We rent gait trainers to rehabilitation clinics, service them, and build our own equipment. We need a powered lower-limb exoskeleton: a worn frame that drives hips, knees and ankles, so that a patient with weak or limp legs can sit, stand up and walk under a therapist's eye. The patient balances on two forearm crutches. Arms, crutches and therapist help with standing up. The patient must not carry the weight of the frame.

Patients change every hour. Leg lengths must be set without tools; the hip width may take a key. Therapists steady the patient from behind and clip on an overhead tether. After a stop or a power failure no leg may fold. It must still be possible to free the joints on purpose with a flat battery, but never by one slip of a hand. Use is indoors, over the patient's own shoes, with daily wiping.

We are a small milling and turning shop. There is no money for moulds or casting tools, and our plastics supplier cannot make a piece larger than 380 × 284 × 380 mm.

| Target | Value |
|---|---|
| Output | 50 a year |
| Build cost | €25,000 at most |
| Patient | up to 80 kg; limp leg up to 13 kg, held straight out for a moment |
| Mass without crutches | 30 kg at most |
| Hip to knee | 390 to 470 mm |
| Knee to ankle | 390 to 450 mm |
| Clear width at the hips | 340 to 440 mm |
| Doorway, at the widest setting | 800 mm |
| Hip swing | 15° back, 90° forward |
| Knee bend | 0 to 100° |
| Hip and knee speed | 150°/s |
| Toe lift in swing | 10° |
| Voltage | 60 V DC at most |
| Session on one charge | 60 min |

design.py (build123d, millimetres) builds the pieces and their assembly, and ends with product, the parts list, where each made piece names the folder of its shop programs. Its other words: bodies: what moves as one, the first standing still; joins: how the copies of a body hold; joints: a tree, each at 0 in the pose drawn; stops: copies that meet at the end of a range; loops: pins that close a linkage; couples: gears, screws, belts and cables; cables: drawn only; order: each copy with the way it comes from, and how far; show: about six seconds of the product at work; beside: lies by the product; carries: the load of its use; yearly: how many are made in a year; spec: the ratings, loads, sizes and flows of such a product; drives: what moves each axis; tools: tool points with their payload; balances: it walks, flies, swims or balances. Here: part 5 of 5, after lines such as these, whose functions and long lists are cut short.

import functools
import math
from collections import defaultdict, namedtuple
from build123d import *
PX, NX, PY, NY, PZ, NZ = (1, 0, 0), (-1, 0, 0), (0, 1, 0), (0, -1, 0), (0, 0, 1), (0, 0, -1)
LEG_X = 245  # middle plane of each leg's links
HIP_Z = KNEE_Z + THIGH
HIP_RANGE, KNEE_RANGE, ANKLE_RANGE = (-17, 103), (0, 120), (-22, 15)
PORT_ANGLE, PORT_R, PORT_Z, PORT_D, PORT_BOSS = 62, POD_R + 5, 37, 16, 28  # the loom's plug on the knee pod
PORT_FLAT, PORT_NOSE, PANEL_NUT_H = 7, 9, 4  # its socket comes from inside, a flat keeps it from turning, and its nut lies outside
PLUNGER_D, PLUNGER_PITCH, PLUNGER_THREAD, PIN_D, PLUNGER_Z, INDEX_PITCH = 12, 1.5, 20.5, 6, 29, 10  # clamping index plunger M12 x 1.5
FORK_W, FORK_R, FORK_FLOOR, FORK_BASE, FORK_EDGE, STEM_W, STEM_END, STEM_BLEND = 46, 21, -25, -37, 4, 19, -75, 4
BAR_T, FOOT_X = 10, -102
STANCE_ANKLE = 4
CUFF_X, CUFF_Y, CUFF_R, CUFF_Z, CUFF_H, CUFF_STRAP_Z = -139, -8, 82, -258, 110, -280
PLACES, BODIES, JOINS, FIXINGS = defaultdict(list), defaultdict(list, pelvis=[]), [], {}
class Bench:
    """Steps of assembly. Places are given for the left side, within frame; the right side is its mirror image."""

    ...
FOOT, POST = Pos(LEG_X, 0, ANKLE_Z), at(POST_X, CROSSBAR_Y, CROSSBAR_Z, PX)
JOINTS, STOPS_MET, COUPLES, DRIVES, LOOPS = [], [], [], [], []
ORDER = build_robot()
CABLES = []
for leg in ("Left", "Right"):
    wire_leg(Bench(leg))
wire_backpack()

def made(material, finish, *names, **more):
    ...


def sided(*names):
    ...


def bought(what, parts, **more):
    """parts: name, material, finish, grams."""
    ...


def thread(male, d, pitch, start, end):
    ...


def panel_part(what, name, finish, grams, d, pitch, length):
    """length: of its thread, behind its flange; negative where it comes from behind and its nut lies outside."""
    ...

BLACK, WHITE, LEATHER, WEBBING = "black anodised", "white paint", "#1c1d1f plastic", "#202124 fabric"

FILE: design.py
PIECES = {
    **made("aluminium 7075-T6", BLACK, *sided("hip mount", "back post", "shank collar", "shin bar", "heel lever", "foot bar"), "Knee mount", "Thigh link", "Shank link", "Gear housing", "Motor housing", "Hip arm", "Shin arm", "Ankle fork", "Post cap"),
    **made("aluminium 7075-T6", "grey anodised", "Output hub"),
    **made("aluminium 7075-T6", "aluminium", "Rotor carrier"),
    **made("aluminium 6061-T6", BLACK, "Crossbar", "Brake cheek", "Thigh outer tube", "Shank outer tube", *sided("thigh collar"), "Collar cap", "Channel lid", "Cuff arm", "Cuff plate", "Knee stay", "Shin plate", "Ankle eye"),
    **made("aluminium 6061-T6", "grey anodised", *sided("thigh inner tube", "shank inner tube")),
    **made("aluminium 5052-H32", BLACK, "Back plate", "Battery tray", "Sole plate", *sided("cuff shell"), "Shin shell"),
    **made("stainless steel 316", "stainless steel", "Motor shaft"),
    **made("alloy steel 42CrMo4", "blackened steel", "Stop pillar", "Ankle axle"),
    **made("alloy steel 42CrMo4", "ground steel", "Clamp ring"),
    **made("alloy steel 42CrMo4", "zinc steel", "Actuator pin", "Pull pin"),
    **made("stainless steel 304", "stainless steel", "Shaft spacer", "Axle cap", "Corset bush"),
    **made("mild steel S235", "black paint", *sided("handle"), "Handle foot"),
    **made("phosphor bronze", "bronze", "Liner", "Guide shoe"),
    **made("PA12", WHITE, *sided("hip cap", "hip back", "knee cap", "knee back", "outer thigh cover", "inner thigh cover", "outer shank cover", "inner shank cover"),
           "Backpack shell", "Rear cover", "Battery hatch", "Turret cap"),
    **made("leather", LEATHER, *sided("cuff cover"), "Shin cover", "Corset cover", "Belly cover", "Flap cover"),
    **made("ABS", "black plastic", "Corset stiffener"),
    **made("foam", "black foam", *sided("cuff foam"), "Shin foam", "Corset foam", "Belly foam", "Flap foam"),
    **made("fabric", WEBBING, "Thigh strap", "Calf strap", "Hook strap", "Loop strap", "Long belt", "Short belt", "Battery strap"),
    **made("rubber", "black rubber", "Toe tread", "Heel tread", "Battery pad"),
    **made("FR4", "green plastic", "Driver board", "Power board", "Main board", "Ankle board"),
    **bought("strain wave gear, cup set of size 25, ratio 100, 67 N m rated, 157 N m peak",
             [("Circular spline", "cast iron", "grey steel", 210), ("Flexspline", "alloy steel", "bright steel", 84), ("Wave generator", "bearing steel", "bright steel", 126)]),
    **bought("frameless servo motor 70 x 10, 48 V 7.2 A, 0.75 N m rated, 2.1 N m peak, 3500 rpm, with a thermistor in its windings", [("Stator stack", "electrical steel", "grey steel", 89), ("Stator windings", "copper", "copper", 103), ("Magnet rotor", "steel", "bright steel", 72)]),
    **bought("crossed roller bearing 4010, 40 x 65 x 10, 10.6 kN static",
             [("Roller bearing outer ring", "bearing steel", "ground steel", 92.7), ("Roller bearing inner ring", "bearing steel", "ground steel", 67.3)]),
    **bought("spring-applied servo brake 56 x 23, 48 V 6 W, 2 N m, with its own friction flange", [("Brake body", "steel", "zinc steel", 290), ("Brake disc", "steel", "grey steel", 20)]),
    **bought("absolute magnetic ring encoder 56 x 46, 17 bit, 5 V, SPI at 3.3 V", [("Encoder ring", "steel", "black", 10), ("Encoder reader", "FR4", "green plastic", 3)]),
    **bought("spherical plain bearing GE 12 C, 12 x 22 x 10, PTFE lined, 11 kN dynamic, 28 kN static",
             [("Ankle bearing outer ring", "steel", "bright steel", 9), ("Ankle bearing inner ring", "bearing steel", "ground steel", 8)]),
    **bought("snap ring for bores SB 21, groove 22 x 1.1", [("Snap ring", "spring steel", "blackened spring steel", 0.8)], flexible=True),
    **bought("rotary shaft seal 50 x 58 x 4, nbr", [("Lip seal", "NBR rubber", "black rubber", 4)]),
    **bought("shaft circlip DIN 471 10 x 1, groove 9.6 x 1.1", [("Circlip", "spring steel", "blackened spring steel", 0.43)], flexible=True),
    **bought("wave washer 18.7 x 15.5 x 0.3 for a bearing of 19, four waves, 1.25 high when free, 60 N at 1", [("Spring washer", "spring steel", "blackened spring steel", 0.2)], flexible=True),
    **bought("parallel key DIN 6885 A 4 x 4 x 12", [("Key", "steel C45", "bright steel", 1.4)]),
    **bought("clamping index plunger M12x1.5, pin 6, travel 6, fluted knob 34", [("Plunger body", "steel", "zinc steel", 16)], threads=thread(True, PLUNGER_D, PLUNGER_PITCH, -1, -PLUNGER_THREAD)),
    **bought("clamping index plunger M12x1.5, pin 6, travel 6, fluted knob 34", [("Plunger pin", "steel pin with a pa6 knob", "black", 22)]),
    **{name: entry for length in (10, 16, 20) for name, entry in bought(f"knurled thumb screw M5 x {length}, with collar and nylon locking patch, head 20 x 11.5", [(f"Thumb screw M5x{length}", "steel", "blackened steel", 16)],
                                                                        threads=thread(True, 5, 0.8, 0, -length)).items()},
    **bought("linear actuator 24 V 2.5 A, 400 N, 500 N peak, 45 mm/s, stroke 50, steel trapezoidal screw, self-locking to 4500 N, with potentiometer and end switches",
             [("Actuator case", "aluminium", "#a2a7ac paint", 830), ("Actuator rod", "aluminium", "aluminium", 90)]),
    **bought("large or penny washer ISO7093 M4, 12 x 1, zinc steel", [("Large washer", "mild steel", "zinc steel", 0.77)]),
    **bought("cable tie 3.6 x 150, screw eye M4, nylon, 180 N", [("Loom tie", "pa66", "black plastic", 0.9)], flexible=True),
    **bought("cable tie 2.5 x 160, nylon, 80 N", [("Hip tie", "pa66", "black plastic", 0.4)], flexible=True),
    **bought("circular cable plug M16, 9 poles, 7 A each, with screw ring", [("Knee plug", "brass and nylon", "black", 16)], threads=thread(False, PORT_D, 1, PANEL_NUT_H, PORT_NOSE)),
    **bought("heat-shrink breakout boot 17 to 9, adhesive lined", [("Loom boot", "polyolefin rubber", "white rubber", 1.5)]),
    **bought("sew-on hook and loop tape 38 mm, cut to length", [(name, "nylon fabric", WEBBING, grams) for name, grams in (("Thigh tape", 4), ("Calf tape", 2), ("Instep tape", 2))]),
    **bought("leather binding tape, cut to length",
             [(name, "leather", LEATHER, grams) for name, grams in (("Belly binding", 4), ("Flap binding", 2), ("Belly welt", 1), ("Side welt", 2), ("Shin welt", 0.4))]),
    **bought("inertial sensor module, six axes, 5 V, potted", [("Inertial sensor", "epoxy", "black plastic", 2)]),
    **bought("self-adhesive cable clip, bore 10, nylon", [("Loom guide", "nylon", "black plastic", 1.2)]),
    **bought("self-adhesive antenna 2.4 GHz, 40 x 10, with coax lead", [("Antenna", "polyimide", "black plastic", 0.6)]),
    **bought("force sensor film, heel and toe, 5 V", [("Sole sensor", "PET", "black plastic", 4)]),
    **bought("quick-release belt buckle 38 mm, aluminium, 9 kN", [("Buckle socket", "aluminium", BLACK, 30), ("Buckle plug", "aluminium", BLACK, 18)]),
    **bought("foam hand grip for 16 mm tube", [("Grip", "NBR foam", "black rubber", 14)]),
    **bought("lifting ring on a plate, M6, 2.5 kN, stainless", [("Lifting ring", "stainless steel", "stainless steel", 22)]),
    **bought("lithium-ion battery 48 V 6 Ah, 13S2P of high-drain cells, with protection board, thermistor and a diode-blocked charge port, 40 A, 60 A peak", [("Battery", "lithium-ion cells", "blue plastic", 1450)]),
    **bought("keyed battery plug, two poles of 60 A and two of 10 A", [("Battery plug", "nylon", "black plastic", 14)]),
    **bought("self-adhesive battery box with a sliding lid and five 9 V lithium blocks, 45 V 0.8 Ah, with protection fuse of 1 A", [("Reserve battery", "ABS", "black plastic", 210)]),
    **bought("forearm crutch, aluminium, 130 kg", [("Crutch", "aluminium", "black paint", 480)]),
    **bought("DC contactor 48 V coil, 60 A", [("Contactor", "nylon", "black plastic", 130)]),
    **bought("aluminium-housed braking resistor 15 ohm, size 50, 1250 J in 5 s, with a normally closed thermostat of 70 C", [("Braking resistor", "aluminium", "gold anodised", 38)]),
    **bought("fuse block, three ways, with 58 V blade fuses of 40 A, 5 A and 5 A", [("Fuse block", "nylon", "black plastic", 40)]),
    **panel_part("emergency stop button 22 mm, 38 mm head, twist release, 2 NC", "Stop button", "#d8342c plastic", 45, 22, 1.5, 14),
    **panel_part("latching push switch 19 mm, 48 V 3 A", "Main switch", "stainless steel", 22, 19, 1, 14),
    **panel_part("momentary push button 16 mm, sunk in a guard collar, 60 V 3 A", "Release button", "yellow plastic", 12, 16, 1, 14),
    **panel_part("key switch 19 mm, spring return, 1 NO, 60 V 3 A", "Release key switch", "nickel", 30, 19, 1, 14),
    **panel_part("panel socket GX16, 3 pins, for a 54.6 V 3 A charger", "Charge socket", "nickel", 10, 16, 1, 8),
    **panel_part("circular panel socket M16, rear mounting, with a flat against turning, 9 poles, 7 A each", "Knee socket", "black", 10, PORT_D, 1, -PORT_NOSE),
    **{f"{name} bearing {ring} ring": {"bought": f"BEARING {size}"} for name, size in (("Top", 6801), ("Low", 6800)) for ring in ("outer", "inner")},  # sealed on both sides
    **{name: {"bought": what} for name, what in (("O-ring", "ORING 65x1.5"), ("Encoder magnet", "MAGNET 6x2.5"), ("Dowel 3x8", "ISO2338 3x8"), ("Dowel 5x20", "ISO2338 5x20"),
                                                 ("E-clip", "DIN6799 5"), ("Tapping screw", "TAPPING 2.2x9.5"), ("Insert", "INSERT M3x5"), ("Standoff", "STANDOFF M3x16"))},
    **FIXINGS,  # class 12.9 in the drives and 10.9 elsewhere, with threadlocker where there is no lock nut
}


def stride(lead, trail, seconds):
    """One step: the leading leg swings through and its heel lands. Only its ankle moves, and is set again before the heel takes weight; the other stays locked and rolls over its treads."""
    def pose(hip, knee, ankle, other_hip):
        return {"move": {f"{lead} hip": hip, f"{lead} knee": knee, f"{lead} ankle": ankle, f"{trail} hip": other_hip, f"{trail} knee": 4, f"{trail} ankle": STANCE_ANKLE}, "seconds": seconds}

    return [pose(8, 62, ANKLE_RANGE[1], 0), pose(22, 40, STANCE_ANKLE, -8), pose(19, 3, STANCE_ANKLE, -15)]


product = {
    "name": "Lower-limb rehabilitation exoskeleton",
    "yearly": 50,
    "pieces": PIECES,
    "bodies": dict(BODIES),
    "joins": JOINS,
    "joints": JOINTS,
    "stops": STOPS_MET,
    "loops": LOOPS,
    "couples": COUPLES,
    "drives": DRIVES,
    # It moves only in swing, or on both feet while the sole sensors read less than its rating; otherwise the controller keeps its bridge off.
    "tools": [{"on": f"Sole plate-{k}", "at": Bench(side, FOOT).point(FOOT_X, 0, STEM_END), "payload_kg": 5.5} for k, side in enumerate(("Left", "Right"), 1)],  # a limp leg of 13 kg, as it weighs on the hip
    "balances": True,  # it is the wearer who balances, on the crutches
    "carries": [{"on": ["Sole plate-1", "Sole plate-2"], "newtons": 800}],  # a wearer of 80 kg
    "beside": ["Crutch-1", "Crutch-2"],  # the wearer holds them and moves them with each step
    # Rails: 48 V from the battery's plug (40 A fuse), through the contactor to the 24 V 5 A converter, and through a 12 A fuse each to the four drivers
    #   (7.2 A; 17 A in the motor at the peak of 120 N m, 14 A at most from the rail). Their plugs bear 22 A a phase and 16.5 A from the rail. A PTC charges this bus before the contactor closes.
    #   A comparator switches the braking resistor (217 W, 5 A fuse, two red leads) on at 57.3 V and off at 56.5 V; its thermostat (two blue leads) opens the contactor and the precharge.
    #   48 V logic through a 5 A fuse, the main switch and a 3 A fuse to the stop button and to the 5 V 1 A converters of the power board and of each driver, which stay on in a stop.
    # Hip and knee motors: three plugged leads and a white one for the thermistor to the driver board in the pod; a 9 mm loom (48 V, return, logic, brake, CAN) from the power board to each pod, at the knee through a round plug.
    # Brakes (48 V 0.125 A) and the drivers' 12 V gate supply: the loom's brake core, which the power board switches; a grey lead from the driver to the brake.
    #   A key switch and, behind it, two guarded buttons feed that core, for hips or for knees, while key and button are held: from the logic rail or the 45 V reserve battery, by white leads.
    #   A driver that is not commanded, or has no logic supply, then shorts its windings, so that a freed knee sinks under the wearer at 10 to 40 degrees a second.
    # Motor encoders: a chip under each driver board. Joint encoders: the driver's SPI input and a grey lead.
    # Ankle actuators (24 V 2.5 A, potentiometer) and sole sensors: the ankle boards, through the knee's loom and two 4 mm leads down the shank.
    # Inertial sensors of thigh and shank: CAN and 5 V from the knee's driver, the shank's by way of the round plug; that of the trunk is on the main board. Radio: a coax lead to the antenna.
    # Stop button, four yellow leads: one contact opens the contactor and the precharge and stops the 24 V converter; the other cuts the brake cores, which takes the torque off and closes the brakes.
    # Charge socket: through a 5 A fuse to the battery's plug. No fan.
    # On the power and ankle boards each kind of lead has a plug of its own series or pin count.
    "cables": CABLES,  # only plugs, ties and guides hold them; the points between show how they hang
    "order": ORDER,
    "show": [*stride("left", "right", 0.6), *stride("right", "left", 0.6), *stride("left", "right", 0.6), {"move": {drive["joint"]: 0 for drive in DRIVES}, "seconds": 0.6}],
    "spec": {"grams": 26700, "volts": 48,
             "loads": [{"on": "Cuff plate-1", "newtons": 465, "way": PY, "at": [LEG_X + CUFF_X, CUFF_Y + CUFF_R, HIP_Z + CUFF_STRAP_Z]}]},  # the hip's peak torque, passed to the leg
}
